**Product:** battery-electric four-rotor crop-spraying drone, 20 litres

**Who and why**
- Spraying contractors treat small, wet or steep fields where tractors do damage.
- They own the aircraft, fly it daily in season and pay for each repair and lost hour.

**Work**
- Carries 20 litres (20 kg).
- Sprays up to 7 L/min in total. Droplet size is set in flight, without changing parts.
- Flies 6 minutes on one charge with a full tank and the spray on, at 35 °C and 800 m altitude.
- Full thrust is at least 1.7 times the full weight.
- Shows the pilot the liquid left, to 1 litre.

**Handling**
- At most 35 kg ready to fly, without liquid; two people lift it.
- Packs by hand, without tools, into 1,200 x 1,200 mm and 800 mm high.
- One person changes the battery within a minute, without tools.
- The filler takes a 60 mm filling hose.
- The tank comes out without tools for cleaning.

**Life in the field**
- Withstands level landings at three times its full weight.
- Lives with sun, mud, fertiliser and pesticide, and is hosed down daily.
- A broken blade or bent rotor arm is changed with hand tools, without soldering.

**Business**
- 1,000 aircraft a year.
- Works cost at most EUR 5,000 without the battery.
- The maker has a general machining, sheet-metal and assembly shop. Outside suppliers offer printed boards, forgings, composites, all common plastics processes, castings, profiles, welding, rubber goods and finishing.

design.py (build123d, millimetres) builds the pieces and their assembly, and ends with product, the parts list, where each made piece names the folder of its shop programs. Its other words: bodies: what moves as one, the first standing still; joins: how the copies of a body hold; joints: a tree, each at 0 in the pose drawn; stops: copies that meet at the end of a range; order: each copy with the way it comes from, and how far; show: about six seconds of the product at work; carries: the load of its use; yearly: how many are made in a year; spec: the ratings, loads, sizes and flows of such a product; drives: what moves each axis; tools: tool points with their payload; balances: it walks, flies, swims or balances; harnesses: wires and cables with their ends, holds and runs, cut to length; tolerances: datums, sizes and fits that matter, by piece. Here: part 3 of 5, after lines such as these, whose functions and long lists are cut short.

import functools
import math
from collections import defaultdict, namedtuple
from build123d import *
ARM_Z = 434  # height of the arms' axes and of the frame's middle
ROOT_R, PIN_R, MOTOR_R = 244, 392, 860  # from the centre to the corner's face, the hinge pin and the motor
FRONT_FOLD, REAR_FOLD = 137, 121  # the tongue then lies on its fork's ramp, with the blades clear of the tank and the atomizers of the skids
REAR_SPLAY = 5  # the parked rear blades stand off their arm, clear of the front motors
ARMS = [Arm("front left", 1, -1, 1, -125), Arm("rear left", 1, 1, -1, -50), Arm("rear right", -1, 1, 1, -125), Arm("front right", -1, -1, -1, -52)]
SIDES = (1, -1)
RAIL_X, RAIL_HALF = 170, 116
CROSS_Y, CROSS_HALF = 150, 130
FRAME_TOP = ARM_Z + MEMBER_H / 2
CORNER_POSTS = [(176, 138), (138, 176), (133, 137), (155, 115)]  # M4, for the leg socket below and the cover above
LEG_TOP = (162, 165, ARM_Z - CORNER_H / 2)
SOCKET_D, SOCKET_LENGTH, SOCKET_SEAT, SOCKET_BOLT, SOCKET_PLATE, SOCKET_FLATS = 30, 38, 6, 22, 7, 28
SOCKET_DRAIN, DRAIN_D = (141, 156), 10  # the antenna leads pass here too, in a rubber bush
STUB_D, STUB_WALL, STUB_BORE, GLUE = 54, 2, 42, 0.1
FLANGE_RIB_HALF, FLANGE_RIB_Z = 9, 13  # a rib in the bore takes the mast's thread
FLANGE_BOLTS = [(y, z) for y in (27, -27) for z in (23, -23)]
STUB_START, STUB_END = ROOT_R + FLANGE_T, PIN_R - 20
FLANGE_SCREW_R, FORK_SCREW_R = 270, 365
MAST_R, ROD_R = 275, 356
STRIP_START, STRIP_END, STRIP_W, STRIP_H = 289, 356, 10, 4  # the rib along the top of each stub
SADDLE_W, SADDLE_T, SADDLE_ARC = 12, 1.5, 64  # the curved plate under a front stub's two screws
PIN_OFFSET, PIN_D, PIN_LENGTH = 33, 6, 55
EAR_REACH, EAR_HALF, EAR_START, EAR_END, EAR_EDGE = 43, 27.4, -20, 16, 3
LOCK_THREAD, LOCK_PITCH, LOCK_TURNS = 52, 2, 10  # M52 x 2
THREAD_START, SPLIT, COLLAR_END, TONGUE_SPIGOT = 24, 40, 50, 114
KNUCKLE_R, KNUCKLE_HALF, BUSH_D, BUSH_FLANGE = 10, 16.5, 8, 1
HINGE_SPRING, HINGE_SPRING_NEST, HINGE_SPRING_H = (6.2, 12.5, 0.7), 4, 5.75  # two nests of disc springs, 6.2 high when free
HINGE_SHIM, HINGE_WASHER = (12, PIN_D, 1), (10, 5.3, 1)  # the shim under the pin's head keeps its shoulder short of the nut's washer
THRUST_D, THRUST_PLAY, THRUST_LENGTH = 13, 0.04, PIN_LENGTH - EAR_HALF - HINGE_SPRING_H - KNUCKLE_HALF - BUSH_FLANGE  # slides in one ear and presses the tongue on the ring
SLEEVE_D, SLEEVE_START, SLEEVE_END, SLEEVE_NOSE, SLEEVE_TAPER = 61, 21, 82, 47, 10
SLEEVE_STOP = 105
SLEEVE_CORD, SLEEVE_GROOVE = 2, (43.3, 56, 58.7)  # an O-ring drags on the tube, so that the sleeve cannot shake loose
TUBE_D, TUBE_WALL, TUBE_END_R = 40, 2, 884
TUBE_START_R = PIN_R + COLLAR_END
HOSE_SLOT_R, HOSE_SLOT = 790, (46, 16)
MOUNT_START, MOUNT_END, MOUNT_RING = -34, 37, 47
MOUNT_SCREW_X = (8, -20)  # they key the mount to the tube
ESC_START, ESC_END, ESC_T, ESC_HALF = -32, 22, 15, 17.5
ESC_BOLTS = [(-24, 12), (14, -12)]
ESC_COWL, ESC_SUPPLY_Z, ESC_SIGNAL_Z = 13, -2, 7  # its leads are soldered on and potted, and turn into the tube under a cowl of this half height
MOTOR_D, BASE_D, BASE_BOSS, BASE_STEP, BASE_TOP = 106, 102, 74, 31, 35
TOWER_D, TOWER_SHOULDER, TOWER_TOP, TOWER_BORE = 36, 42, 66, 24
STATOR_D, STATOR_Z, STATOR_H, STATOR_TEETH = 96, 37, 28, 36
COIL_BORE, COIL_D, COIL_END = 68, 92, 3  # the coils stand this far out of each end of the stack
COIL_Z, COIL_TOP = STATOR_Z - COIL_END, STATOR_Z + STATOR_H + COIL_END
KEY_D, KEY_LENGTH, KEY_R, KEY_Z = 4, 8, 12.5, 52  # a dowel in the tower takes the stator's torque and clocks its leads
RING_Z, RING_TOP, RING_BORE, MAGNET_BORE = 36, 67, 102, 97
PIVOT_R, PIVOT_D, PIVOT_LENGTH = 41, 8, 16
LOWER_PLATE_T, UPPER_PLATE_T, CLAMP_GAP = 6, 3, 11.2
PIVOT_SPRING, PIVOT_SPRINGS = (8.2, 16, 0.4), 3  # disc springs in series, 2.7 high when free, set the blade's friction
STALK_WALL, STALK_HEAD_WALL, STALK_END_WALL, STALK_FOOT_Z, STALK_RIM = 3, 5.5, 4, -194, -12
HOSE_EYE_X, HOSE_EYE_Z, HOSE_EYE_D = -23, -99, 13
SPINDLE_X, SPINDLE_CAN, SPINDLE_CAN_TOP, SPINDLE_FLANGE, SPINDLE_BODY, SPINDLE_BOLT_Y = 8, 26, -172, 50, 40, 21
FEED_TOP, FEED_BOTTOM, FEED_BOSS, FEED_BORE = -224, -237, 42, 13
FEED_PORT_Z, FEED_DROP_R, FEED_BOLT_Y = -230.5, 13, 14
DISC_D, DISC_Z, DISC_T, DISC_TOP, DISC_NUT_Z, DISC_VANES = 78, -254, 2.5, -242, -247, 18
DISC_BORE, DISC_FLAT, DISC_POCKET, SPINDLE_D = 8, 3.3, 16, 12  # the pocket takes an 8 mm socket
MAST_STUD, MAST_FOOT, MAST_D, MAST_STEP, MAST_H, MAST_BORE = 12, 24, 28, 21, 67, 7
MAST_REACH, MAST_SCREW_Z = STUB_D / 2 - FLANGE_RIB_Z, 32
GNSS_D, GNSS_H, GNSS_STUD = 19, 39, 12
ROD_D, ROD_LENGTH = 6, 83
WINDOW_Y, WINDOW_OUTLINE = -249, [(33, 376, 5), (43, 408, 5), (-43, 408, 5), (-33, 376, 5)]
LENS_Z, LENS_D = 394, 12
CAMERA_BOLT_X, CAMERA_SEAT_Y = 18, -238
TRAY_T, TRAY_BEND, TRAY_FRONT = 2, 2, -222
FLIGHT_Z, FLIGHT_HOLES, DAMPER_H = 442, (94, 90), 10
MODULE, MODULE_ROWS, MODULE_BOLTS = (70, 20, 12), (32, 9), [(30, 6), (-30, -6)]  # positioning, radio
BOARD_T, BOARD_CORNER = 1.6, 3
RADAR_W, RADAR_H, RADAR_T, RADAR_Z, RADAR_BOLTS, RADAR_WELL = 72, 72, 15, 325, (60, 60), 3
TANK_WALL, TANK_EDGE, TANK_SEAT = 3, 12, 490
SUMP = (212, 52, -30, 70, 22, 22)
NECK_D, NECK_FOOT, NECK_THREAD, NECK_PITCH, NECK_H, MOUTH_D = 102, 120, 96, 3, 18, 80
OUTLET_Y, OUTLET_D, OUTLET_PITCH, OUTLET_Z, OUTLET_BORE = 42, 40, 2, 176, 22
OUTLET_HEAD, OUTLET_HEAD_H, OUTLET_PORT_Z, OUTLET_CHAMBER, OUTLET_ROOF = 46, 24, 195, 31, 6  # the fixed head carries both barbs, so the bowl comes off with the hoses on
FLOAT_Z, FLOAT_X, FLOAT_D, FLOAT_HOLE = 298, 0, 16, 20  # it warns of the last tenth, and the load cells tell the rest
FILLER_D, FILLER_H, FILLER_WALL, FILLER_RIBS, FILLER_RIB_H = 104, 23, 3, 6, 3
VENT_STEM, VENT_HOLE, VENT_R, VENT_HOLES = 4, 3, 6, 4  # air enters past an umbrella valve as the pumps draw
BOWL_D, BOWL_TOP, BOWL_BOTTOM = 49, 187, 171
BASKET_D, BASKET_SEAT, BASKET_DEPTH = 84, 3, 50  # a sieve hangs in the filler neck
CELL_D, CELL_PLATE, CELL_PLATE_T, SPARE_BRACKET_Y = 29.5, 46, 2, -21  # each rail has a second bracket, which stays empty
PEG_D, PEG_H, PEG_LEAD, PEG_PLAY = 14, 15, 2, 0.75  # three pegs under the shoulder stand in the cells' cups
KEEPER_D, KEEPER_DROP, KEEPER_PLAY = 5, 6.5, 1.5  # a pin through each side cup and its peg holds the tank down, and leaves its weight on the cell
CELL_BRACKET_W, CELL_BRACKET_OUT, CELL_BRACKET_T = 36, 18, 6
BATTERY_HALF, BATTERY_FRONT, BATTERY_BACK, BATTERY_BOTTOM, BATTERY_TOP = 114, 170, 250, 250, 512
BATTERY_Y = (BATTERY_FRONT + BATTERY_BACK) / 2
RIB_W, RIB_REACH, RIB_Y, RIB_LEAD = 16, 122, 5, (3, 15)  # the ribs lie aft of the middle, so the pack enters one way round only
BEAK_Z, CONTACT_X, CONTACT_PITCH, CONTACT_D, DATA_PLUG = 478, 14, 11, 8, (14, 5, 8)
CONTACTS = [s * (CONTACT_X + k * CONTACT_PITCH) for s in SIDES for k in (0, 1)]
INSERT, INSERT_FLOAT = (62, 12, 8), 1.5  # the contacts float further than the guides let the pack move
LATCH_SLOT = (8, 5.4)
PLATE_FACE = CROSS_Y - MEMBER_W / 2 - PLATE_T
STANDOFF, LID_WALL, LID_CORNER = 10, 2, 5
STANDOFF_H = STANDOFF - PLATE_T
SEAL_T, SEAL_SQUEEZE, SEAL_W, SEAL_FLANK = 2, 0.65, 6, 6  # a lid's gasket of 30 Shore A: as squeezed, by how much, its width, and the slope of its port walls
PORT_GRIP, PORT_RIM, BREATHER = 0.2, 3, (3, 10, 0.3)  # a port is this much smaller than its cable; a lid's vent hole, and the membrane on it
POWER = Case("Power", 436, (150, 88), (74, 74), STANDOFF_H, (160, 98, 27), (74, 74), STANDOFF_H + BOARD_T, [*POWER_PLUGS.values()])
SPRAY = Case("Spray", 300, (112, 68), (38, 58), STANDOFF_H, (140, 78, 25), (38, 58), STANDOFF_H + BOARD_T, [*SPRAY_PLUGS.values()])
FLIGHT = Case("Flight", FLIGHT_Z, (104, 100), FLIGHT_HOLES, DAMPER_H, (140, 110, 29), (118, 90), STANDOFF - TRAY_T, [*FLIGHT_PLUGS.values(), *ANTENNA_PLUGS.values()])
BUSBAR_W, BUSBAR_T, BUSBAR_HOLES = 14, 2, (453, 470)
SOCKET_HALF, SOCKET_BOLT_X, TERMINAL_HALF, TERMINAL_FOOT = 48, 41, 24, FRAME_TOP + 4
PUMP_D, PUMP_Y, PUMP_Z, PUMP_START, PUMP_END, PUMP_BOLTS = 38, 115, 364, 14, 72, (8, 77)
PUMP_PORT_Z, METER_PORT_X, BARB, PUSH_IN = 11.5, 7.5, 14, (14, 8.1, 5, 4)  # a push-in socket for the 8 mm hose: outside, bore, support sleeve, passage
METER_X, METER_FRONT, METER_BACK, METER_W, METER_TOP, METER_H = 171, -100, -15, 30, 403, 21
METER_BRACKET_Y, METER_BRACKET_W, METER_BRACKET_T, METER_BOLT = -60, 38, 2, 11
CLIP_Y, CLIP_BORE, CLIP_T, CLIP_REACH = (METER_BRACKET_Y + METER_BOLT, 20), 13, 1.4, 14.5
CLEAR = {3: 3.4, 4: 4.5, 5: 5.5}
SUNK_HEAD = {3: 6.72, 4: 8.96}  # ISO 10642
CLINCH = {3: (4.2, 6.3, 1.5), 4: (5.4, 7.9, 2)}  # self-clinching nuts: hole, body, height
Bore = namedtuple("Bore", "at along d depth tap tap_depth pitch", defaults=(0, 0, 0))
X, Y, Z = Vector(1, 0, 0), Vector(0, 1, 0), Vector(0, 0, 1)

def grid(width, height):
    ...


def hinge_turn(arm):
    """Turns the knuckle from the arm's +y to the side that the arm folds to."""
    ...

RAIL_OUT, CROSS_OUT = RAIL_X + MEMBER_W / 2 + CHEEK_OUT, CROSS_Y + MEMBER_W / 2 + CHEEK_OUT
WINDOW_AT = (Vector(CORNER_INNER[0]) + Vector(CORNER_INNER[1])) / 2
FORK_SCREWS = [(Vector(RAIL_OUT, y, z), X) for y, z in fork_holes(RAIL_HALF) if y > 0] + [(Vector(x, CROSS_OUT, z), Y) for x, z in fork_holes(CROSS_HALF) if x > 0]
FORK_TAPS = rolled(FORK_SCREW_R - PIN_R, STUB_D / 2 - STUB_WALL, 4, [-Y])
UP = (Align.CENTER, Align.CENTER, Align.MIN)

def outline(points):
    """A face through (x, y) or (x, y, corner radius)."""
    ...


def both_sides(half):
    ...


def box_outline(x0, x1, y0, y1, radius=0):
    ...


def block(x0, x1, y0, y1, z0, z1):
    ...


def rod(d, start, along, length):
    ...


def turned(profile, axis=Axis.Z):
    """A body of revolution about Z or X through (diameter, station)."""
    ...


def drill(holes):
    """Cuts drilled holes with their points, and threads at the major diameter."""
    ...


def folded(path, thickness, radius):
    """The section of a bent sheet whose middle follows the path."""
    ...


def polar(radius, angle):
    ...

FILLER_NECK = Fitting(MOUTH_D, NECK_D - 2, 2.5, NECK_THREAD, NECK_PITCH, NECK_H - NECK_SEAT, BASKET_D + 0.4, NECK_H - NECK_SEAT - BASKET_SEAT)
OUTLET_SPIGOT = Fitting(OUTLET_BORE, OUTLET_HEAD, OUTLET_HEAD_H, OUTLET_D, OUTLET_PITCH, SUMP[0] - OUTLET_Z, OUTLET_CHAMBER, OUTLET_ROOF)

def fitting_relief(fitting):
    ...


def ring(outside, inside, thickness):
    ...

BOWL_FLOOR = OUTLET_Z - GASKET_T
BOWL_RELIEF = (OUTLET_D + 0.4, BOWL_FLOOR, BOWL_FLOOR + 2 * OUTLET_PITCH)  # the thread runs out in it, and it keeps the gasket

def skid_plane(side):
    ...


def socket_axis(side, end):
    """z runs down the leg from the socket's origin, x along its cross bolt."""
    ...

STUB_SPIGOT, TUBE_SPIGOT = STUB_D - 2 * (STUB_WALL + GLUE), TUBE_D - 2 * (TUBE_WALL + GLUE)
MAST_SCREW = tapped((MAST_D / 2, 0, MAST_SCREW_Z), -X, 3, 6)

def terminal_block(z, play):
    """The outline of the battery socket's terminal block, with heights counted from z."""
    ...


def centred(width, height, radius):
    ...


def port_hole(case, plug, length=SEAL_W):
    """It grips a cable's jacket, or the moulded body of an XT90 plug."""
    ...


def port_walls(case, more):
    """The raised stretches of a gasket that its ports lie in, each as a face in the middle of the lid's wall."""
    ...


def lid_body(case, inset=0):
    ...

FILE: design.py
def lid(case):
    """Its four screw wells bottom on the board or the standoffs, which sets the gasket's squeeze."""
    seat, depth = case.seat, case.lid[2]
    with BuildPart() as cover:
        add(lid_body(case))
        add(lid_body(case, LID_WALL), mode=Mode.SUBTRACT)
        with GridLocations(*case.wells, 2, 2):
            add(turned([(0, seat), (9.4, seat), (10, depth - 1), (0, depth - 1)]))
            add(turned([(0, seat), (CLEAR[3], seat), (CLEAR[3], seat + LID_WALL), (6.2, seat + LID_WALL), (6.8, depth + 1), (0, depth + 1)]), mode=Mode.SUBTRACT)
        for wall in port_walls(case, 0):
            extrude(wall, SEAL_W / 2, both=True, mode=Mode.SUBTRACT)
        Hole(BREATHER[0] / 2)
    return cover.part


def gasket(case):
    """Each round port is slit to the top of its wall, so that its cable is laid in."""
    width, height, radius = (size - LID_WALL for size in (*case.lid[:2], LID_CORNER + LID_WALL / 2))
    with BuildPart() as seal:
        extrude(centred(width + 2 * SEAL_W, height + 2 * SEAL_W, radius), SEAL_T + SEAL_SQUEEZE)
        for wall in port_walls(case, SEAL_SQUEEZE):
            extrude(wall, SEAL_W, both=True)
        extrude(centred(width + SEAL_W, height + SEAL_W, radius + SEAL_W / 2), case.lid[2], taper=1, mode=Mode.INTERSECT)
        add(gasket_opening(case), mode=Mode.SUBTRACT)
        add([port_hole(case, plug) for plug in case.plugs], mode=Mode.SUBTRACT)
        if case is POWER:  # a collar seals the window in the plate
            extrude(terminal_block(case.z, 4) - terminal_block(case.z, -PORT_GRIP), SEAL_T + SEAL_SQUEEZE)
    return seal.part


def gasket_opening(case):
    width, height = (size - LID_WALL - SEAL_W for size in case.lid[:2])
    return Solid.make_loft([(Plane.XY.offset(z) * centred(width + more, height + more, 1)).outer_wire() for z, more in ((0, 0), (case.lid[2], 1))], ruled=True)


def make_power_lid():
    return lid(POWER)


def make_spray_lid():
    return lid(SPRAY)


def make_flight_lid():
    return lid(FLIGHT)


def make_power_gasket():
    return gasket(POWER)


def make_spray_gasket():
    return gasket(SPRAY)


def make_flight_gasket():
    return gasket(FLIGHT)


# ---------------------------------------------------------------- bought parts
SCREW_HEADS = {"ISO4762": {3: (5.5, 3), 4: (7, 4), 5: (8.5, 5)}, "ISO7380": {3: (5.7, 1.65), 4: (7.6, 2.2), 5: (9.5, 2.75)}}
NUTS = {"ISO10511 M3": (3, 5.5, 2.4, 4), "ISO10511 M4": (4, 7, 3.2, 5), "ISO7040 M5": (5, 8, 4.7, 6.2), "ISO10511 M6": (6, 10, 5.2, 7), "ISO4032 M4": (4, 7, 3.2, 3.2), "ISO4035 M6": (6, 10, 3, 3), "ISO4035 M10x1": (10, 16, 5, 5)}
SPRING_WASHER = (7.6, 4.1, 0.9)  # drawn without its split


def hexagon(across, z, height):
    return Solid.extrude(Plane.XY.offset(z) * outline([polar(across / math.sqrt(3), 60 * k) for k in range(6)]), Z * height)


@functools.cache
def screw(code):
    standard, size = code.split(" M")
    d, length = map(int, size.split("x"))
    if standard == "ISO10642":
        return turned([(0, -length), (d * 0.8, -length), (d, d * 0.1 - length), (d, (d - SUNK_HEAD[d]) / 2), (SUNK_HEAD[d], 0), (0, 0)]) - hexagon(d * 0.62, -1.3, 2)
    head, height = SCREW_HEADS[standard][d]
    crown = [(head, height * 0.9), (head * 0.9, height)] if standard == "ISO4762" else [(head, height * 0.15), (head * 0.9, height * 0.4), (head * 0.6, height * 0.85), (head * 0.4, height)]
    with BuildPart() as part:
        add(turned([(0, -length), (d * 0.76, -length), (d, d * 0.12 - length), (d, 0), (head, 0), *crown, (0, height)]))
        add(hexagon(d * 0.62, height * 0.45, height), mode=Mode.SUBTRACT)
    return part.part


def nut(d, across, height, overall):
    with BuildPart() as part:
        add([hexagon(across, 0, height), rod(across * 0.92, (0, 0, 0), Z, overall)])
        Hole(d / 2)
    return part.part


def standard(piece):
    """The screw or nut that the parts list names for this piece."""
    return nut(*NUTS[FASTENERS[piece]]) if FASTENERS[piece] in NUTS else screw(FASTENERS[piece])


def clinch_nut(size):
    hole, body, height = CLINCH[size]
    return turned([(size, -0.9), (hole, -0.9), (hole, 0), (body, 0), (body, height), (size, height)])


def make_sleeve_ring():
    with BuildPart() as seal:
        Torus((TUBE_D + SLEEVE_CORD) / 2, SLEEVE_CORD / 2)
    return seal.part


def shoulder_screw(d, length, thread, thread_length, head, head_height):
    with BuildPart() as part:
        add(turned([(0, -thread_length), (thread, -thread_length), (thread, 0), (d - 0.04, 0), (d - 0.04, length), (head, length), (head, length + head_height, 0.5), (0, length + head_height)]))
        add(hexagon(d / 2, length + head_height - 3, 3), mode=Mode.SUBTRACT)
    return part.part


def make_hinge_pin():
    return shoulder_screw(PIN_D, PIN_LENGTH, 5, 9.5, 10, 4.5)


def make_blade_pivot():
    return shoulder_screw(PIVOT_D, PIVOT_LENGTH, 6, 11, 13, 5.5)


def make_pivot_spring():
    bore, outside, thickness = PIVOT_SPRING
    each = (PIVOT_LENGTH - CLAMP_GAP - UPPER_PLATE_T) / PIVOT_SPRINGS
    rows = [(outside, 0), (outside - 0.6, 0), (bore + 0.6, each - thickness), (bore, each - thickness)]
    disc = turned(rows + [(d, z + thickness) for d, z in rows[::-1]])
    with BuildPart() as stack:
        add([Pos(0, 0, (k + k % 2) * each) * Rot(180 * (k % 2), 0, 0) * disc for k in range(PIVOT_SPRINGS)])
    return stack.part

def make_hinge_spring():
    bore, outside, thickness = HINGE_SPRING
    nest, half = HINGE_SPRING_NEST * thickness, HINGE_SPRING_H / 2
    rows = [(bore, 0), (bore + 0.6, 0), (outside - 0.6, half - nest), (outside, half - nest)]
    with BuildPart() as stack:
        add(turned(rows + [(d, z + nest) for d, z in rows[::-1]]))
        mirror(about=Plane.XY.offset(half))
    return stack.part


def make_hinge_bush():
    return turned([(PIN_D + 0.02, BUSH_FLANGE), (12, BUSH_FLANGE), (12, 0), (BUSH_D, 0), (BUSH_D, -6.4), (BUSH_D - 0.4, -7), (PIN_D + 0.02, -7)])


def make_camera_screw():
    return turned([(0, -9.5), (0.6, -9.5), (2.9, -7.2), (2.9, 0), (5.5, 0), (5.5, 1.4), (3.6, 2.4), (0, 2.4)])


def arm_tube(hose_slot):
    with BuildPart() as tube:
        with BuildSketch(Plane.YZ):
            Circle(TUBE_D / 2)
            Circle(TUBE_D / 2 - TUBE_WALL, mode=Mode.SUBTRACT)
        extrude(amount=TUBE_END_R - TUBE_START_R)
        drill([Bore((SLEEVE_STOP - COLLAR_END, 0, -TUBE_D / 2), Z, CLEAR[3], 4), *[Bore((MOTOR_R - TUBE_START_R + x, TUBE_D / 2, 0), -Y, 3.2, 4) for x in MOUNT_SCREW_X]])
        if hose_slot:
            with BuildSketch():
                with Locations((HOSE_SLOT_R - TUBE_START_R, 0)):
                    SlotOverall(*HOSE_SLOT)
            extrude(amount=-TUBE_D, mode=Mode.SUBTRACT)
    return tube.part


def make_stator():
    with BuildPart() as stator:
        with BuildSketch(Plane.XY.offset(STATOR_Z)):
            Circle(33)
            Circle(TOWER_D / 2, mode=Mode.SUBTRACT)
            Rectangle(KEY_R + KEY_LENGTH + 0.3, KEY_D + 0.05, align=(Align.MAX, Align.CENTER), mode=Mode.SUBTRACT)
            with PolarLocations(25.5, 9):
                Circle(4.5, mode=Mode.SUBTRACT)
            with PolarLocations(STATOR_D / 2 - 8, STATOR_TEETH):
                Rectangle(15.8, 4)
        extrude(amount=STATOR_H)
        add(turned([(d, z, 3) for d, z in ((COIL_BORE, COIL_Z), (COIL_D, COIL_Z), (COIL_D, COIL_TOP), (COIL_BORE, COIL_TOP))]))  # the coils as one ring
    return stator.part


def make_stator_key():
    return turned([(0, 0), (KEY_D - 0.8, 0), (KEY_D, 0.4), (KEY_D, KEY_LENGTH - 0.4), (KEY_D - 0.8, KEY_LENGTH), (0, KEY_LENGTH)])


def make_magnet_ring():
    top = STATOR_Z + STATOR_H
    return turned([(MOTOR_D, RING_Z), (MOTOR_D, RING_TOP), (RING_BORE, RING_TOP), (RING_BORE, top), (MAGNET_BORE, top), (MAGNET_BORE, STATOR_Z), (RING_BORE, STATOR_Z), (RING_BORE, RING_Z)])


def make_speed_controller():
    end = MOUNT_END - 0.5
    with BuildPart() as unit:
        extrude(box_outline(ESC_START, end, -ESC_HALF, ESC_HALF, 3), ESC_T)
        for depth in (3, 7, 11):
            add([block(ESC_START, ESC_END, s * ESC_HALF, s * (ESC_HALF - 2), depth - 1, depth + 1) for s in SIDES], mode=Mode.SUBTRACT)
        add(block(ESC_END, end, -ESC_COWL, ESC_COWL, 0, ESC_T - 2), mode=Mode.SUBTRACT)
        with Locations(*ESC_BOLTS):
            Hole(CLEAR[3] / 2)
    return unit.part


def make_atomizer_motor():
    with BuildPart() as motor:
        add(turned([(0, SPINDLE_CAN_TOP), (SPINDLE_CAN, SPINDLE_CAN_TOP, 2), (SPINDLE_CAN, STALK_FOOT_Z), (SPINDLE_FLANGE, STALK_FOOT_Z), (SPINDLE_FLANGE, STALK_FOOT_Z - 4), (SPINDLE_BODY, STALK_FOOT_Z - 4),
                    (SPINDLE_BODY, FEED_TOP), (8.2, FEED_TOP), (8.2, SPINDLE_CAN_TOP - 10), (0, SPINDLE_CAN_TOP - 10)]))
        for s in SIDES:
            add([rod(7, (0, s * SPINDLE_BOLT_Y, STALK_FOOT_Z - 4), -Z, 30), rod(CLEAR[3], (0, s * SPINDLE_BOLT_Y, STALK_FOOT_Z), -Z, 5), rod(3, (0, s * FEED_BOLT_Y, FEED_TOP), Z, 11)], mode=Mode.SUBTRACT)
    return motor.part


def make_atomizer_shaft():
    top, collar, tip = SPINDLE_CAN_TOP - 10.1, FEED_TOP - 1, DISC_Z - 1
    with BuildPart() as shaft:
        add(turned([(0, top), (8, top), (8, collar), (SPINDLE_D, collar), (SPINDLE_D, DISC_TOP), (DISC_BORE, DISC_TOP), (DISC_BORE, DISC_NUT_Z), (5, DISC_NUT_Z), (5, tip), (0, tip)]))
        add(block(DISC_FLAT, 5, -5, 5, DISC_NUT_Z, DISC_TOP), mode=Mode.SUBTRACT)
    return shaft.part


ELBOW_REACH, ELBOW_RISE = SPINDLE_X - FEED_BOSS / 2 - HOSE_EYE_X, 26


def hose_seat(at, out):
    return Plane(at, z_dir=out) * ring(*PUSH_IN[1:3], BARB)


def make_feed_elbow():
    with BuildPart() as elbow:
        add([rod(6, (0, 0, 0), -Z, 6), hexagon(10, 0, 4), rod(9, (0, 0, 0), Z, ELBOW_REACH), rod(12, (0, -5, ELBOW_REACH), Y, ELBOW_RISE + 5)])
        add(hose_seat((0, ELBOW_RISE - BARB, ELBOW_REACH), Y), mode=Mode.SUBTRACT)
        add([rod(3.8, (0, 0, -6), Z, ELBOW_REACH + 6), rod(PUSH_IN[3], (0, -2.5, ELBOW_REACH), Y, ELBOW_RISE + 3)], mode=Mode.SUBTRACT)
    return elbow.part


BARB_TEETH = [(8, 8), (9, 8), (8, 11), (9, 11), (7.6, BARB)]  # for a hose of 8 mm bore


def make_sump_barb():
    with BuildPart() as barb:
        add([rod(10, (0, 0, 0), -Z, 7), hexagon(13, 0, 4), turned([(0, 4), (8, 4), *BARB_TEETH, (0, BARB)])])
        Hole(3.2)
    return barb.part


def make_strainer():
    """It stands on the bowl's floor and is pushed into the head's bore; the liquid passes from inside outward."""
    roof = SUMP[0] - OUTLET_ROOF - BOWL_FLOOR
    with BuildPart() as screen:
        add(turned([(OUTLET_BORE - 3, 0), (OUTLET_BORE + 0.1, 0), (OUTLET_BORE + 0.1, roof + 3), (OUTLET_BORE - 1, roof + 4), (OUTLET_BORE - 3, roof + 4)]))
        with Locations((0, 0, roof / 2 + 1)), PolarLocations(OUTLET_BORE / 2, 4):
            Box(10, 11.5, roof - 4, mode=Mode.SUBTRACT)  # its windows are drawn without their mesh
    return screen.part


def make_filler_basket():
    bore = MOUTH_D - 3
    with BuildPart() as basket:
        add(turned([(BASKET_D, 2), (BASKET_D, 0), (MOUTH_D - 0.4, 0), (bore - 7, -BASKET_DEPTH), (0, -BASKET_DEPTH), (0, 1.3 - BASKET_DEPTH), (bore - 9.4, 1.3 - BASKET_DEPTH), (bore, 2)]))
        with Locations((0, 0, -BASKET_DEPTH / 2)), PolarLocations(bore / 2, 6):
            Box(20, 28, BASKET_DEPTH - 8, mode=Mode.SUBTRACT)  # its windows are drawn without their mesh
    return basket.part


def make_cap_vent():
    seat = -FILLER_WALL
    return turned([(0, seat - 2), (8, seat - 1.8), (19, seat - 0.5), (19, seat), (VENT_STEM - 0.1, seat), (VENT_STEM - 0.1, 0), (VENT_STEM + 1.2, 0), (VENT_STEM - 1, 2.5), (0, 2.5)])


FLOAT_FLANGE, FLOAT_HEAD = 2, 6


def make_cable_bush():
    """Drawn free; its lip stands above the socket's plate."""
    bore, waist = DRAIN_D - 2, DRAIN_D + 0.4
    return turned([(bore, 1), (DRAIN_D + 2, 1), (DRAIN_D + 2, 0), (waist, 0), (waist, -SOCKET_PLATE), (waist + 1, -SOCKET_PLATE), (waist - 1, -SOCKET_PLATE - 1), (bore, -SOCKET_PLATE - 1)])


def make_float_seal():
    """Drawn free: the switch squeezes its 2.5 wall to 2, and its lip stands behind the tank's wall."""
    bore, waist = FLOAT_D - 0.5, FLOAT_HOLE + 0.5
    return turned([(bore, FLOAT_FLANGE), (24, FLOAT_FLANGE), (24, 0), (waist, 0), (waist, -TANK_WALL), (waist + 1, -TANK_WALL), (waist - 1.5, -TANK_WALL - 3), (bore, -TANK_WALL - 3)])


def make_float_switch():
    """Its barb stands behind the seal."""
    barb = -TANK_WALL - 3
    with BuildPart() as switch:
        add(turned([(0, FLOAT_FLANGE), (FLOAT_D, FLOAT_FLANGE), (FLOAT_D, barb), (FLOAT_D + 1, barb), (FLOAT_D - 1, -16), (0, -16)]))
        add([hexagon(22, FLOAT_FLANGE, FLOAT_HEAD - FLOAT_FLANGE), rod(8, (0, 0, 0), -Z, 30), rod(15, (0, 0, -28), -Z, 40)])
    return switch.part


CELL_Z = FRAME_TOP + CELL_BRACKET_T


def make_load_cell():
    top, cup = TANK_SEAT - CELL_Z, PEG_D + 2 * PEG_PLAY
    body = [(CELL_D, 0), (CELL_D, 8), (CELL_D - 6, 8), (CELL_D - 6, 9), (CELL_D, 9), (CELL_D, top - CELL_PLATE_T), (CELL_PLATE, top - CELL_PLATE_T), (CELL_PLATE, top, 1)]
    with BuildPart() as cell:
        add(turned([(0, -6), (6, -6), (6, 0), *body, (cup + 2, top), (cup, top - 1), (cup, top - PEG_H - 1), (0, top - PEG_H - 1)]))
        add(rod(KEEPER_D + 0.15, (0, -CELL_D, top - KEEPER_DROP), Y, 2 * CELL_D), mode=Mode.SUBTRACT)
    return cell.part


def make_tank_pin():
    """Its ring is drawn as one with it."""
    with BuildPart() as pin:
        add(turned([(0, -36), (KEEPER_D - 1.5, -36), (KEEPER_D, -35.2), (KEEPER_D, 0), (8, 0), (8, 2), (KEEPER_D, 2), (KEEPER_D, 10, 0.8), (0, 10)]))
        with Locations(*[(s * (KEEPER_D / 2 - 0.55), 0, -CELL_D - 0.9) for s in SIDES]):  # two sprung balls
            Sphere(1.2)
        with Locations(Pos(0, 0, 17.5) * Rot(90, 0, 0)):
            Torus(10.25, 0.75)
    return pin.part


def make_pump():
    """Its foot lies on z = 0 and its ports point along x: a barbed inlet on -y and a push-in outlet on +y."""
    axis = PLATE_FACE - PUMP_Y
    with BuildPart() as pump:
        extrude(box_outline(PUMP_BOLTS[0] - 5, PUMP_BOLTS[1] + 5, -12, 12, 3), 4)
        add(Pos(0, 0, axis) * turned([(0, PUMP_START), (PUMP_D - 3, PUMP_START, 3), (PUMP_D - 3, PUMP_END - 22), (PUMP_D, PUMP_END - 22), (PUMP_D, PUMP_END), (0, PUMP_END)], Axis.X))
        add(block(PUMP_START + 4, PUMP_END - 2, -6, 6, 0, 8))
        add(Pos(PUMP_END, -PUMP_PORT_Z, axis) * turned([(0, 0), (8, 0), *BARB_TEETH, (0, BARB)], Axis.X))
        add(rod(PUSH_IN[0], (PUMP_END, PUMP_PORT_Z, axis), X, BARB))
        add([rod(d, (PUMP_END - 5, s * PUMP_PORT_Z, axis), X, BARB + 5) for s, d in zip(SIDES, (PUSH_IN[3], 6))] + [hose_seat((PUMP_END, PUMP_PORT_Z, axis), X)], mode=Mode.SUBTRACT)
        add([rod(30, (PUMP_END - 18, 0, axis), X, 14), rod(6.1, (PUMP_START + 6, 0, axis), X, 40)], mode=Mode.SUBTRACT)
        add([rod(CLEAR[4], (x, 0, 0), Z, 4) for x in PUMP_BOLTS], mode=Mode.SUBTRACT)
    return pump.part


def make_pump_impeller():
    with BuildPart() as impeller:
        with BuildSketch(Plane.YZ.offset(PUMP_END - 17.9)):
            Circle(6)
            with PolarLocations(9, 6):
                Rectangle(11.4, 2)
        extrude(amount=13.8)
        add(rod(6, (PUMP_START + 6.1, 0, 0), X, 40))
    return impeller.part


METER_Z = METER_TOP - METER_H / 2


def make_flow_meter():
    """Both ports look aft; the liquid runs out and back through it."""
    back, front = METER_BACK - METER_BRACKET_Y, METER_FRONT - METER_BRACKET_Y
    with BuildPart() as meter:
        add(block(-METER_W / 2, METER_W / 2, front, back, -METER_H / 2, METER_H / 2))
        fillet(meter.edges(), 3)
        add([rod(PUSH_IN[0], (s * METER_PORT_X, back - 4, 0), Y, BARB + 4) for s in SIDES])
        add([hose_seat((s * METER_PORT_X, back, 0), Y) for s in SIDES], mode=Mode.SUBTRACT)
        add([rod(PUSH_IN[3], (s * METER_PORT_X, front + 6, 0), Y, 110) for s in SIDES] + [block(-METER_PORT_X, METER_PORT_X, front + 6, front + 12, -2.6, 2.6)], mode=Mode.SUBTRACT)
        with GridLocations(0, 2 * METER_BOLT, 1, 2):
            Hole(CLEAR[3] / 2)
    return meter.part


def make_battery():
    half, ledge, (lead, lead_h), beak = (BATTERY_BACK - BATTERY_FRONT) / 2, RIB_REACH + 2, RIB_LEAD, CROSS_Y - BATTERY_Y
    with BuildPart() as battery:
        extrude(Plane.XY.offset(BATTERY_BOTTOM) * box_outline(-BATTERY_HALF, BATTERY_HALF, -half, half, 6), FRAME_TOP - BATTERY_BOTTOM)
        chamfer(battery.edges().group_by(Axis.Z)[0], lead - 0.5)
        add([block(s * (BATTERY_HALF - 3), s * 130, y - 4, y + 4, BATTERY_BOTTOM + 6, FRAME_TOP) for s in SIDES for y in (29, -22)], mode=Mode.SUBTRACT)
        loft([Plane.XY.offset(z) * box_outline(less - RIB_REACH, RIB_REACH - less, RIB_Y - RIB_W / 2 + less, RIB_Y + RIB_W / 2 - less, 2) for z, less in ((BATTERY_BOTTOM, lead), (BATTERY_BOTTOM + lead_h, 0), (FRAME_TOP, 0))], ruled=True)
        add([block(x - 28, x + 28, -half, half, BATTERY_BOTTOM, BATTERY_BOTTOM + 3) for x in (-70, 0, 70)], mode=Mode.SUBTRACT)
        extrude(Plane.XY.offset(FRAME_TOP) * box_outline(-ledge, ledge, -half, half, 10), BATTERY_TOP - FRAME_TOP)
        chamfer(battery.edges().group_by(Axis.Z)[-1], 7)
        extrude(Plane.XY.offset(BEAK_Z + 1) * box_outline(-34, 34, beak - 8, 0, 4), 23)
        extrude(Plane.YZ * outline([(half - 7, BATTERY_BOTTOM), (half, BATTERY_BOTTOM), (half, BATTERY_BOTTOM + 25)]), 6, both=True, mode=Mode.SUBTRACT)  # ramp for the latch
        extrude(Plane.XZ * folded(both_sides([(58, BATTERY_TOP), (50, BATTERY_TOP + 32)]), 9, 8), 11, both=True)  # handle
        with BuildSketch(Plane((0, half, ARM_Z), X, -Y)):
            SlotOverall(*LATCH_SLOT)
        extrude(amount=6, mode=Mode.SUBTRACT)
        add([rod(CONTACT_D + 0.1, (x, beak, BEAK_Z), Z, 18) for x in CONTACTS] + [rod(16, (85, 0, BATTERY_TOP), -Z, 1.5)], mode=Mode.SUBTRACT)
        with Locations((0, beak, BEAK_Z)):
            Box(*[size + 0.4 for size in DATA_PLUG], align=UP, mode=Mode.SUBTRACT)
    return battery.part


BOARD_FACE = PLATE_FACE - STANDOFF_H - BOARD_T
TERMINAL_Z = BUSBAR_HOLES[1] - FRAME_TOP


def make_battery_socket():
    height, (length, width, depth) = BEAK_Z - FRAME_TOP, INSERT
    with BuildPart() as socket:
        add([block(-SOCKET_HALF, SOCKET_HALF, -9.5, 14, 0, height), block(-TERMINAL_HALF, TERMINAL_HALF, BOARD_FACE - CROSS_Y, 0, TERMINAL_FOOT - FRAME_TOP, height)])
        with Locations((0, 0, height - depth)):
            Box(length + 2 * INSERT_FLOAT, width + 2 * INSERT_FLOAT, depth, align=UP, mode=Mode.SUBTRACT)
        for s in SIDES:
            add([rod(CLEAR[4], (s * SOCKET_BOLT_X, 0, 0), Z, 5), rod(8, (s * SOCKET_BOLT_X, 0, 4), Z, height), rod(4, (s * CONTACT_X, BOARD_FACE - CROSS_Y, TERMINAL_Z), Y, 9)], mode=Mode.SUBTRACT)
    return socket.part


def make_socket_insert():
    """Two pins to a pole, and the data contacts between them."""
    with BuildPart() as insert:
        Box(*INSERT, align=(Align.CENTER, Align.CENTER, Align.MAX))
        Box(*DATA_PLUG, align=UP)
        with Locations(*[(x, 0) for x in CONTACTS]):
            add(turned([(0, 0), (CONTACT_D, 0), (CONTACT_D, 16, 3), (0, 16)]))
    return insert.part


LATCH_THREAD, LATCH_TRAVEL = 17, 5


def make_latch_body():
    with BuildPart() as body:
        add([rod(10, (0, 0, 0), -Z, LATCH_THREAD), hexagon(13, 0, 6)])
        Hole(2.53)
    return body.part


def make_latch_pin():
    tip = -LATCH_THREAD - LATCH_TRAVEL
    return turned([(0, tip), (4.2, tip), (5, tip + 0.4), (5, 6.3), (13, 6.3), (13, 14), (21, 18), (21, 26.3, 4), (0, 26.3)])


def radar(height, thickness, bolts):
    with BuildPart() as unit:
        extrude(box_outline(-RADAR_W / 2, RADAR_W / 2, -height / 2, height / 2, 5), thickness)
        chamfer(unit.edges().group_by(Axis.Z)[-1], 1.5)
        with BuildSketch(Plane.XY.offset(thickness - 7)):
            Rectangle(RADAR_W, height)
            RectangleRounded(RADAR_W - 2, height - 2, 4, mode=Mode.SUBTRACT)
        extrude(amount=1, mode=Mode.SUBTRACT)
        with Locations(*[(x, y, thickness) for x, y in grid(*bolts)]):
            CounterBoreHole(CLEAR[3] / 2, 3.2, RADAR_WELL)
        add(rod(8, (0, 0, 0), -Z, 5))
    return unit.part


def make_camera():
    with BuildPart() as camera:
        extrude(box_outline(-CAMERA_BOLT_X - 4, CAMERA_BOLT_X + 4, -5, 5, 3), 2)
        extrude(box_outline(-11, 11, -10, 10, 2), 12)
        add(turned([(0, 0), (LENS_D, 0), (LENS_D, WINDOW_Y - CAMERA_SEAT_Y - 1), (8, WINDOW_Y - CAMERA_SEAT_Y - 1), (7, WINDOW_Y - CAMERA_SEAT_Y - 2.5, 1.5), (0, WINDOW_Y - CAMERA_SEAT_Y - 2.5)]))
        with GridLocations(2 * CAMERA_BOLT_X, 0, 2, 1):
            Hole(1.6)
    return camera.part


def make_module():
    length, width, height = MODULE
    with BuildPart() as module:
        extrude(box_outline(-length / 2, length / 2, -width / 2, width / 2, 2), height)
        add(rod(6.3, (-length / 2 - 5, 0, height / 2 + 1), X, length + 10))  # SMA sockets
        with Locations(*MODULE_BOLTS):
            Hole(1.6)
    return module.part


def make_damper():
    return turned([(0, -6), (3, -6), (3, 0), (8, 0), (8, 2), (6.5, DAMPER_H / 2), (8, DAMPER_H - 2), (8, DAMPER_H), (3, DAMPER_H), (3, DAMPER_H - 5.5), (0, DAMPER_H - 5.5)])


def make_gland(bore):
    with BuildPart() as gland:
        add([rod(12, (0, 0, 0), -Z, 8), hexagon(15, 0, 4), turned([(0, 4), (12, 4), (12, 6), (15, 6), (15, 17, 4), (0, 17)])])
        Hole(bore / 2)
    return gland.part


CLIP_RISE = CLIP_BORE / 2 + CLIP_T


def make_cable_clip():
    with BuildPart() as clip:
        with BuildSketch(Plane.XZ):
            add(box_outline(0, CLIP_REACH + 6, 0, 2 * CLIP_T))
            with Locations((0, CLIP_RISE)):
                Circle(CLIP_RISE)
                Circle(CLIP_BORE / 2, mode=Mode.SUBTRACT)
        extrude(amount=6, both=True)
        with Locations((CLIP_REACH, 0)):
            Hole(2.2)
    return clip.part


def make_positioning_antenna():
    return turned([(0, -8), (GNSS_STUD, -8), (GNSS_STUD, 0), (GNSS_D + 1, 0), (GNSS_D, GNSS_H, 2), (0, GNSS_H)])


def make_rod_antenna():
    with BuildPart() as antenna:
        add([rod(6, (0, 0, 0), -Z, 4), hexagon(10, 0, 3), turned([(0, 0), (ROD_D + 1, 0), (ROD_D - 1, ROD_LENGTH, 2), (0, ROD_LENGTH)])])
    return antenna.part


# ---------------------------------------------------------------- parts list
BLACK, MOULDED, GREY, RUBBER = "black anodised", "black plastic", "#9c9ea5 plastic", "black rubber"
BAR, PROFILE, SHEET, NYLON = "aluminium 6061-T6", "aluminium 6063-T6", "aluminium 5052-H32", "PA6-GF30"
MADE = [
    (PROFILE, BLACK, "Side rail, Front member, Rear member, Cell bracket, Battery guide, Stalk hanger, Stub strip"),
    (BAR, BLACK, "Corner block, Root flange, Rear left stub, Rear right stub, Front left stub, Front right stub, Hinge fork, Rear hinge fork, Hinge tongue, Lock sleeve, Motor mount, Motor base, Motor bell, Antenna mast"),
    (BAR, "aluminium", "Bearing spacer"),
    (SHEET, BLACK, "Corner cover, Electronics tray, Radar bracket, Battery hoop, Meter bracket, Pump plate, Disc shroud, Stub saddle"),
    ("structural steel S355", "black paint", "Skid"),
    ("aluminium A356", "black paint", "Front left socket, Front right socket, Rear left socket, Rear right socket"),
    (SHEET, "orange anodised", "Controller plate"),
    ("aluminium 7075-T6", "grey anodised", "Lower clamp plate, Upper clamp plate"),
    ("stainless steel 303", "stainless steel", "Motor shaft, Thrust sleeve"),
    ("stainless steel 304", "stainless steel", "Bearing retainer"),
    ("copper", "copper", "Busbar"),
    (NYLON, MOULDED, "Atomizer stalk"),
    (NYLON, "dark grey plastic", "CCW blade, CW blade"),
    ("ASA", GREY, "Nose cover, Pod cap"),
    ("PC-ABS V0", MOULDED, "Power lid, Spray lid, Flight lid"),
    ("acetal (POM)", MOULDED, "Spray disc, Feed cover, Strainer bowl"),
    ("PP", MOULDED, "Filler cap"),
    ("HDPE", "#c6c7cd plastic", "Tank, Filler neck, Tank peg"),
    ("HDPE", MOULDED, "Outlet spigot"),
    ("rubber EPDM", RUBBER, "Filler gasket, Outlet gasket, Power gasket, Spray gasket, Flight gasket"),
    ("foam", RUBBER, "Front root bung, Rear root bung, Tip bung"),
    ("FR4", "green", "Power board, Spray board, Flight board")]
FASTENERS = {  # a screw in metal that has no lock nut or spring washer is set in threadlocker, which the joins leave out
    "Frame screw": "ISO7380 M5x30", "Tray screw": "ISO7380 M5x35", "Cover screw": "ISO7380 M4x10", "Socket screw": "ISO4762 M4x16", "Leg bolt": "ISO7380 M4x35", "Lock nut M4": "ISO10511 M4",
    "Flange screw": "ISO4762 M5x16", "Stub screw": "ISO7380 M4x6", "Saddle screw": "ISO7380 M4x8", "Mast screw": "ISO7380 M3x5", "Hinge nut": "ISO7040 M5", "Stop screw": "ISO7380 M3x5", "Clamp screw": "ISO4762 M4x16", "Hanger screw": "ISO4762 M4x20",
    "Motor screw": "ISO4762 M4x12", "Retainer screw": "ISO7380 M5x12", "Propeller screw": "ISO10642 M4x16", "Mount screw": "ISO7380 M3x6", "Controller screw": "ISO7380 M3x22", "Cap screw": "ISO4762 M3x8",
    "Pivot nut": "ISO4035 M6", "Stalk screw": "ISO7380 M4x16", "Spindle screw": "ISO4762 M3x14", "Lock nut M3": "ISO10511 M3", "Feed screw": "ISO10642 M3x25", "Disc nut": "ISO7040 M5",
    "Hoop screw": "ISO7380 M5x12", "Guide screw": "ISO7380 M4x8", "Latch nut": "ISO4035 M10x1", "Through bolt": "ISO7380 M4x30", "Socket bolt": "ISO4762 M4x60",
    "Terminal screw": "ISO7380 M4x8", "Terminal nut": "ISO4032 M4", "Lid screw": "ISO4762 M3x10", "Pump screw": "ISO4762 M4x10", "Meter screw": "ISO7380 M3x25",
    "Bracket screw": "ISO7380 M4x8", "Radar screw": "ISO4762 M3x16", "Ground radar screw": "ISO4762 M3x12", "Board screw": "ISO7380 M3x6", "Module screw": "ISO7380 M3x20", "Nose screw": "ISO4762 M3x8"}


def thread(male, d, pitch, start, end):
    return {"male": male, "d": d, "pitch": pitch, "from": start, "to": end}


def bought(name, material, finish, grams, *threads):
    return {"bought": name, "material": material, "finish": finish, "grams": grams, "threads": list(threads)}


MOTOR_KIT = f"frameless brushless outrunner motor {STATOR_D} x {STATOR_H} with keyway, 90 rpm/V, 54 V 2000 W"
BALL_BEARING = "deep groove ball bearing 6001-2RS C3, 12 x 28 x 8"
ATOMIZER = "sealed brushless atomizer motor with driver and potted lead, 52 V 150 W, 16000 rpm"
PUMP = "flexible impeller pump with brushless motor and driver, 52 V 70 W, 4 L/min, barbed inlet and push-in outlet for 8 mm"  # at rest its vanes shut the line, so the tank does not drain
LATCH = "index plunger M10x1, pin 5, travel 5, no rest position"
BATTERY_SOCKET = "potted battery connector 300 A, 500 A for 10 s, with data contacts, floating insert and M4 terminals"
PIECES = {
    **{name: {"folder": name.lower().replace(" ", "_"), "material": material, "finish": finish} for material, finish, names in MADE for name in names.split(", ")},
    **{name: {"bought": code, "finish": "stainless steel"} for name, code in FASTENERS.items()},
    "Camera screw": {"bought": "TAPPING 2.9x9.5"},
    "Standoff": {"bought": f"STANDOFF M3x{STANDOFF}"},
    "Clinch nut M3": {"bought": "CLINCH M3"},
    "Clinch nut M4": {"bought": "CLINCH M4"},
    "Sleeve ring": {"bought": "ORING 40x2"},
    "Pivot spring": bought("stack of three disc springs DIN 2093 C, 16 x 8.2 x 0.4, in series, 140 N as fitted", "stainless spring steel 301", "stainless steel", 1.4),
    "Terminal washer": bought("spring lock washer M4, DIN 127 B, 4.1 x 7.6 x 0.9", "spring steel", "zinc steel", 0.22),
    "Stator key": {"bought": "ISO2338 4x8"},
    "Bearing outer ring": bought(BALL_BEARING, "bearing steel 100Cr6", "steel", 15),
    "Bearing inner ring": bought(BALL_BEARING, "bearing steel 100Cr6", "steel", 7),
    "Hinge pin": bought("shoulder screw 6 x 55, M5, stainless", "stainless steel 304", "stainless steel", 16, thread(True, 5, 0.8, (0, 0, 0), (0, 0, -9.5))),
    "Hinge shim": bought("shim washer DIN 988, 6 x 12 x 1, stainless", "stainless steel 304", "stainless steel", 0.7),
    "Hinge washer": {"bought": "ISO7089 M5", "finish": "stainless steel"},
    "Hinge bush": bought("flanged composite bush 6 x 8 x 8, flange 12", "mild steel strip with sintered bronze and PTFE lining", "tin-plated steel", 1.8),
    "Hinge spring": bought("stack of eight disc springs DIN 2093 A, 12.5 x 6.2 x 0.7, two nests of four, 2600 N as fitted", "stainless spring steel 301", "stainless steel", 4.1),
    "Friction ring": bought("friction washer 12.2 x 20 x 1.5, moulded brake lining", "phenolic friction lining", "dark grey plastic", 0.6),
    "Blade pivot": bought("shoulder screw 8 x 16, M6, ISO 7379, 12.9, zinc flake ISO 10683", "alloy steel 12.9", "zinc flake steel", 13.5, thread(True, 6, 1, (0, 0, 0), (0, 0, -11))),
    "Blade washer": bought("ptfe washer M8, 8.4 x 30 x 1", "PTFE", "white plastic", 1.4),
    "Blade bush": bought("solid bronze plain bush 8 x 12 x 8", "phosphor bronze", "bronze", 4.4),
    "Disc washer": bought("large washer ISO7093 M5, 15 x 1, stainless", "stainless steel 304", "stainless steel", 1.2),
    "Front arm tube": bought("roll-wrapped carbon fibre tube 40 x 36, cut and drilled", "carbon fibre", "#222326 plastic", 164),
    "Rear arm tube": bought("roll-wrapped carbon fibre tube 40 x 36, cut, drilled and slotted", "carbon fibre", "#222326 plastic", 162),
    "Stator": bought(MOTOR_KIT, "copper on silicon steel", "copper", 980),
    "Magnet ring": bought(MOTOR_KIT, "steel with magnets", "black paint", 335),
    "Speed controller": bought("field-oriented speed controller, 14S, 80 A, 120 A for 3 s, isolated PWM input, potted", "aluminium", BLACK, 90),
    "Atomizer motor": bought(ATOMIZER, "aluminium", BLACK, 170, *[thread(False, 3, 0.5, (0, s * FEED_BOLT_Y, FEED_TOP), (0, s * FEED_BOLT_Y, FEED_TOP + 11)) for s in SIDES]),
    "Atomizer shaft": bought(ATOMIZER, "stainless steel", "stainless steel", 35, thread(True, 5, 0.8, (0, 0, DISC_NUT_Z), (0, 0, DISC_Z - 1))),
    "Feed elbow": bought("swivelling push-in elbow M6 with coated thread, hose 8 mm, acetal", "acetal", MOULDED, 5, thread(True, 6, 1, (0, 0, 0), (0, 0, -6))),
    "Sump barb": bought("hose barb fitting M10x1 taper with coated thread, hose 8 mm, straight, polypropylene", "PP", MOULDED, 2, thread(True, 10, 1, (0, 0, 0), (0, 0, -7))),
    "Strainer": bought("line strainer screen 22 x 36, 50 mesh stainless in a polypropylene frame", "PP", "white plastic", 2),
    "Filler basket": bought("filler basket 80 x 50, 30 mesh stainless in a polypropylene frame", "PP", "white plastic", 16),
    "Tank pin": bought("detent pin 5 x 30 with ring, stainless, 12 kN double shear", "stainless steel 304", "stainless steel", 7.9),
    "Cap vent": bought("umbrella valve 19 mm with barbed stem, for a 3 mm seat", "rubber FKM", RUBBER, 0.8),
    "Float switch": bought("side-mounted reed float switch, barbed 16 mm stem", "PP", "white plastic", 15),
    "Float seal": bought("top-hat tank seal, 16 mm stem, 20 mm hole", "rubber EPDM", RUBBER, 1.6),
    "Load cell": bought("sealed ring load cell 50 kg with a swivelling, cross-drilled cup, M6 stud", "aluminium", MOULDED, 48, thread(True, 6, 1, (0, 0, 0), (0, 0, -6))),
    "Pump": bought(PUMP, "PPS-GF40", MOULDED, 240),
    "Pump impeller": bought(PUMP, "rubber FKM on stainless steel", RUBBER, 40),
    "Flow meter": bought("ultrasonic flow meter 0.2 to 8 L/min, 12 V, pulse output, push-in ports for 8 mm", "PP", "dark grey plastic", 70),
    "Battery": bought("lithium polymer battery 14S 51.8 V 20 Ah with protection, thermistor, fuse, electronic switch and CAN gauge", "pouch cells in a rigid PC-ABS case", "#38373a plastic", 8000),
    "Battery socket": bought(BATTERY_SOCKET, "plated copper in nylon", MOULDED, 95, *[thread(False, 4, 0.7, (s * CONTACT_X, BOARD_FACE - CROSS_Y, TERMINAL_Z), (s * CONTACT_X, BOARD_FACE - CROSS_Y + 9, TERMINAL_Z)) for s in SIDES]),
    "Socket insert": bought(BATTERY_SOCKET, "plated copper in nylon", MOULDED, 45),
    "Latch body": bought(LATCH, "zinc steel", "zinc steel", 11, thread(True, 10, 1, (0, 0, -1), (0, 0, -LATCH_THREAD))),
    "Latch pin": bought(LATCH, "steel pin, blackened, with a pa6 knob", MOULDED, 10),
    "Radar": bought("millimetre-wave obstacle radar, 12 V 2 W, CAN", "PC", "#55565a plastic", 110),
    "Ground radar": bought("millimetre-wave terrain radar, 12 V 1.5 W, CAN", "PC", "#55565a plastic", 85),
    "Camera": bought("1080p USB camera module, 5 V 1 W", "aluminium and glass", MOULDED, 14),
    "Positioning module": bought("dual-antenna RTK receiver module, 5 V 1 W, two SMA", "aluminium", "aluminium", 32),
    "Radio module": bought("2.4 GHz control and video radio module, 5 V 2 W, two SMA", "aluminium", "aluminium", 36),
    "Damper": bought("rubber buffer mount 8 x 10 M3, stud and tapped hole", "rubber", RUBBER, 1.6, thread(True, 3, 0.5, (0, 0, 0), (0, 0, -6)), thread(False, 3, 0.5, (0, 0, DAMPER_H), (0, 0, DAMPER_H - 5.5))),
    "Coax gland": bought("cable gland M12 x 1.5, cable 3 to 6.5 mm, nylon, IP68", "PA6", MOULDED, 3, thread(True, 12, 1.5, (0, 0, 0), (0, 0, -8))),
    "Cable gland": bought("cable gland M12 x 1.5, cable 3 to 6 mm, nylon, IP68", "PA6", MOULDED, 3, thread(True, 12, 1.5, (0, 0, 0), (0, 0, -8))),
    "Twin gland": bought("cable gland M12 x 1.5 with a two-hole insert, nylon, IP68", "PA6", MOULDED, 3, thread(True, 12, 1.5, (0, 0, 0), (0, 0, -8))),
    "Lid vent": bought("self-adhesive vent 10 mm, IP67, porous membrane on a polyester ring", "PET", "white plastic", 0.03),
    "Gland nut": bought("gland lock nut M12 x 1.5, nylon", "PA6", MOULDED, 0.8, thread(False, 12, 1.5, (0, 0, 0), (0, 0, 5))),
    "Cable clip": bought("nylon P-clip 13 mm, 12 wide, M4, black", "pa6", MOULDED, 1.4),
    "Cable bush": bought("rubber grommet, 10 mm hole, 8 mm bore, for a 7 mm wall", "rubber EPDM", RUBBER, 0.4),
    "Positioning antenna": bought("helical GNSS antenna with coax lead, M12 x 1 stud", "ASA", MOULDED, 18, thread(True, GNSS_STUD, 1, (0, 0, 0), (0, 0, -8))),
    "Rod antenna": bought("2.4 GHz elbow dipole antenna with coax lead, M6 x 0.75 stud", "TPU", MOULDED, 12, thread(True, 6, 0.75, (0, 0, 0), (0, 0, -4)))}
PIECES["Hinge fork"]["threads"] = PIECES["Rear hinge fork"]["threads"] = [thread(True, LOCK_THREAD, LOCK_PITCH, (THREAD_START, 0, 0), (SPLIT, 0, 0))]
PIECES["Lock sleeve"]["threads"] = [thread(False, LOCK_THREAD, LOCK_PITCH, (SLEEVE_START, 0, 0), (SPLIT, 0, 0))]
PIECES["Antenna mast"]["threads"] = [thread(True, MAST_STUD, 1, (0, 0, -2), (0, 0, -MAST_REACH))]
PIECES["Root flange"]["threads"] = [thread(False, MAST_STUD, 1, (MAST_R - ROOT_R, 0, STUB_SPIGOT / 2), (MAST_R - ROOT_R, 0, FLANGE_RIB_Z))]
PIECES["Filler cap"]["threads"] = [thread(False, NECK_THREAD, NECK_PITCH, (0, 0, 0), (0, 0, NECK_H))]
PIECES["Strainer bowl"]["threads"] = [thread(False, OUTLET_D, OUTLET_PITCH, (0, 0, BOWL_TOP), (0, 0, BOWL_RELIEF[2]))]
for name, fitting in (("Filler neck", FILLER_NECK), ("Outlet spigot", OUTLET_SPIGOT)):
    PIECES[name]["threads"] = [thread(True, fitting.thread, fitting.pitch, (0, 0, fitting_relief(fitting)[2]), (0, 0, fitting.length))]

# ---------------------------------------------------------------- assembly, step by step
PLACES, BODIES = defaultdict(list), defaultdict(list, frame=[])
ORDER, JOINS, JOINTS, STOPS, DRIVES, HARNESSES = [], [], [], [], [], []
HOME = Location()


def facing(at, out, x_dir=None):
    """A place at a point, with its z along out."""
    return Location(Plane(origin=at, x_dir=x_dir, z_dir=out))


def point(place, at=(0, 0, 0)):
    return (place * Pos(Vector(at))).position


def way(place, along=Z):
    return point(place, along) - place.position

def put(piece, *places, come=None, travel=None, body="frame", steps=ORDER):
    """Fits copies of a piece, each from the way it comes (its own z, if not given), and gives the last one's name."""
    travel = travel or (15 + int(FASTENERS[piece].partition("x")[2] or 0) if piece in FASTENERS else 60)
    for k, place in enumerate(places):
        PLACES[piece].append(place)
        name, direction = f"{piece}-{len(PLACES[piece])}", come or way(place)
        BODIES[body].append(name)
        if k and (steps[-1]["from"] - direction).length < 1e-6:
            steps[-1]["put"].append(name)
        else:
            steps.append({"put": [name], "from": direction, "travel": travel})
    return name


def slide_in(steps, drop, *out):
    """The pieces of the last step come in sideways, and then go onto their seats."""
    steps[-1] = {"put": steps[-1]["put"], "path": [steps[-1]["from"] * drop, *out]}


def put_with(piece, place, body, steps=ORDER):
    """The moving part of the bought unit that was fitted last."""
    name = put(piece, place, body=body, steps=[])
    steps[-1]["put"].append(name)
    return name


def put_group(name, group, come, travel, steps=ORDER):
    steps.extend([{"group": name, "steps": group}, {"put": [f"@{name}"], "from": come, "travel": travel}])


def put_sheet(piece, place, come, *hardware):
    """Presses the self-clinching hardware, given as (piece, places), into a sheet and then fits it."""
    sheet = put(piece, place, steps=(steps := []))
    JOINS.extend([put(item, at, come=-way(at) if item == "Standoff" else None, travel=15, steps=steps), sheet, "press"] for item, places in hardware for at in places)
    put_group(sheet.lower(), steps, come, 40)


def joint(name, kind, on, moves, place, axis=Z, **more):
    JOINTS.append({"name": name, "type": kind, "on": on, "moves": moves, "at": point(place), "axis": way(place, axis), **more})


def arm_place(arm):
    return Pos(0, 0, ARM_Z) * Rot(0, 0, math.degrees(math.atan2(arm.sy, arm.sx)))


def corner_place(arm):
    """Two of the four blocks lie upside down."""
    return facing((0, 0, ARM_Z), Z * arm.sx * arm.sy, X * arm.sx)


def window_place(arm):
    """The mouth of a corner block's window, with z along the arm."""
    return facing((arm.sx * WINDOW_AT.X, arm.sy * WINDOW_AT.Y, ARM_Z), (arm.sx, arm.sy, 0))


def hand(side):
    return "left" if side > 0 else "right"


def parked(arm):
    """For folding, the clamp stands across the arm and both blades lie along it toward the hinge, the rear ones a little outside it."""
    clamp = math.degrees(math.atan2(arm.sy, arm.sx)) + 90 - REAR_SPLAY * arm.sx * (arm.sy > 0)
    return {f"{arm.name} rotor": arm.spin * (clamp - arm.blade_angle) % 360, f"{arm.name} blade 1": 90 * arm.spin, f"{arm.name} blade 2": -90 * arm.spin}


FITTED = {}  # copies that the wiring ends on or is held by


def build_frame():
    rails = [Pos(s * RAIL_X, 0, ARM_Z) * Rot(0, 0, 90) for s in SIDES]
    members = [("Side rail", rails[0]), ("Rear member", Pos(0, CROSS_Y, ARM_Z)), ("Side rail", rails[1]), ("Front member", Pos(0, -CROSS_Y, ARM_Z))]
    for arm, (piece, place) in zip(ARMS, members):
        put("Corner block", corner_place(arm), come=Z, travel=70)
        put(piece, place, travel=70)
    build_load_cells()
    JOINS.extend([f"Corner block-{(k + n) % 4 + 1}", member, "glue"] for k, member in enumerate(("Side rail-1", "Rear member-1", "Side rail-2", "Front member-1")) for n in (0, 1))
    put_sheet("Electronics tray", HOME, -Y, ("Clinch nut M3", [facing((x, -CROSS_OUT, FLIGHT_Z + z), Y) for x, z in grid(*FLIGHT_HOLES)]),
              ("Standoff", [facing((x, -CROSS_OUT, FLIGHT_Z + z), -Y) for x, z in grid(*FLIGHT.wells)]))
    for arm in ARMS:
        corner = corner_place(arm)
        put("Frame screw", *[corner * facing(at, out) for at, out in FORK_SCREWS if arm.sy > 0 or out == X])
        if arm.sy < 0:
            put("Tray screw", *[corner * facing(at + out * TRAY_T, out) for at, out in FORK_SCREWS if out == Y])


def build_landing_gear(side):
    gear = []
    put("Skid", Location(skid_plane(side)), steps=gear)
    for end, word in ((-1, "Front"), (1, "Rear")):
        top = Pos(side * LEG_TOP[0], end * LEG_TOP[1], LEG_TOP[2])
        axis, half = top * Location(socket_axis(side, end)), SOCKET_FLATS / 2 + 0.03
        socket = put(f"{word} {hand(side)} socket", top, come=-way(axis), steps=gear)
        if end < 0:
            JOINS.append([put("Cable bush", facing((side * SOCKET_DRAIN[0], -SOCKET_DRAIN[1], LEG_TOP[2] - SOCKET_PLATE), -Z), travel=50, steps=gear), socket, "press"])
        put("Leg bolt", axis * facing((half, 0, SOCKET_BOLT), X), steps=gear)
        put("Lock nut M4", axis * facing((-half, 0, SOCKET_BOLT), -X), travel=8, steps=gear)
    put_group(f"{hand(side)} skid", gear, -Z, 40)
    put("Socket screw", *[facing((side * x, end * y, LEG_TOP[2] - SOCKET_PLATE), -Z) for end in SIDES for x, y in CORNER_POSTS])


def build_arm(arm):
    place, front, swing = arm_place(arm), arm.sy < 0, -arm.sx * arm.sy
    out, word, body = way(place, X), "Front" if front else "Rear", f"{arm.name} arm"
    fold = FRONT_FOLD if front else REAR_FOLD
    flange = put("Root flange", place * Pos(ROOT_R, 0, 0), come=out)
    put("Flange screw", *[place * facing((STUB_START, y, z), X) for y, z in FLANGE_BOLTS])
    stub = put(f"{word} {hand(arm.sx)} stub", place * Pos(STUB_START, 0, 0), come=out)
    strip = put("Stub strip", place * Pos(STRIP_START, 0, 0))
    hinge = place * Pos(PIN_R, 0, 0) * Rot(hinge_turn(arm), 0, 0)
    fork = put("Hinge fork" if front else "Rear hinge fork", hinge, come=out)
    if front:
        put("Stub saddle", hinge * Pos(FORK_SCREW_R - PIN_R, 0, 0) * Rot(180, 0, 0), come=way(hinge, -Y))
    put("Stub screw", place * facing((FLANGE_SCREW_R, 0, -STUB_D / 2), -Z))
    put("Saddle screw" if front else "Stub screw", *[hinge * facing(hole.at - hole.along * (STUB_WALL + SADDLE_T * front), -hole.along) for hole in FORK_TAPS])
    knuckle, pivot = [], hinge * Pos(0, PIN_OFFSET, 0)
    tongue = put("Hinge tongue", hinge, body=body, steps=knuckle)
    JOINS.extend([put("Hinge bush", pivot * facing((0, 0, s * KNUCKLE_HALF), Z * s), body=body, steps=knuckle), tongue, "press"] for s in SIDES)
    lining = put("Friction ring", pivot * facing((0, 0, -KNUCKLE_HALF), -Z), body=body, steps=knuckle)
    put_group(f"{arm.name} tongue", knuckle, out, 70)
    put("Thrust sleeve", pivot * Pos(0, 0, KNUCKLE_HALF + BUSH_FLANGE))
    put("Hinge spring", pivot * Pos(0, 0, KNUCKLE_HALF + BUSH_FLANGE + THRUST_LENGTH))
    pin = pivot * facing((0, 0, PIN_LENGTH / 2 - EAR_HALF), Z * swing) * Pos(0, 0, -PIN_LENGTH / 2)
    put("Hinge shim", pin * Pos(0, 0, PIN_LENGTH))
    put("Hinge pin", pin * Pos(0, 0, HINGE_SHIM[2]), travel=80)
    put("Hinge washer", pin * Rot(180, 0, 0))
    put("Hinge nut", pin * Rot(180, 0, 0) * Pos(0, 0, HINGE_WASHER[2]))  # it is turned until the hinge drags with 7 N m, and takes up the ring's wear
    sleeve = put("Lock sleeve", hinge, body=f"{arm.name} sleeve", steps=(union := []))
    put("Sleeve ring", hinge * facing((sum(SLEEVE_GROOVE[1:]) / 2, 0, 0), X), body=f"{arm.name} sleeve", steps=union)
    put_group(f"{arm.name} union", union, out, 110)
    tube = FITTED[arm.name, "tube"] = put(f"{word} arm tube", place * Pos(TUBE_START_R, 0, 0), come=out, travel=80, body=body)
    put("Stop screw", place * facing((PIN_R + SLEEVE_STOP, 0, -TUBE_D / 2), -Z), body=body)
    JOINS.extend([*pair, "glue"] for pair in ((stub, flange), (strip, stub), (fork, stub), (lining, tongue), (tube, tongue)))
    # The sleeve locks the arm open for flight; once it is undone, the friction ring keeps the arm wherever it is put
    joint(f"{arm.name} fold", "hinge", "frame", body, pivot, range=[0, fold], after={f"{arm.name} lock": 360 * LOCK_TURNS, **parked(arm)}, holds_by=[lining, fork])
    # The sleeve's thread is on the fixed fork, but its joint hangs on the arm that carries it away
    joint(f"{arm.name} lock", "screw", body, f"{arm.name} sleeve", hinge, X, pitch=LOCK_PITCH, range=[0, 360 * LOCK_TURNS])
    STOPS.extend({"joint": f"{arm.name} fold", "at": angle, "between": [tongue, fork]} for angle in (0, fold))
    if front:
        mast = place * Pos(MAST_R, 0, STUB_D / 2) * Rot(0, 0, 30)
        put("Antenna mast", mast)
        put("Mast screw", mast * facing(MAST_SCREW.at, X))
        FITTED[arm.name, "gnss"] = put("Positioning antenna", mast * Pos(0, 0, MAST_H))
        FITTED[arm.name, "rod"] = put("Rod antenna", place * facing((ROD_R, 0, -STUB_D / 2), -Z))
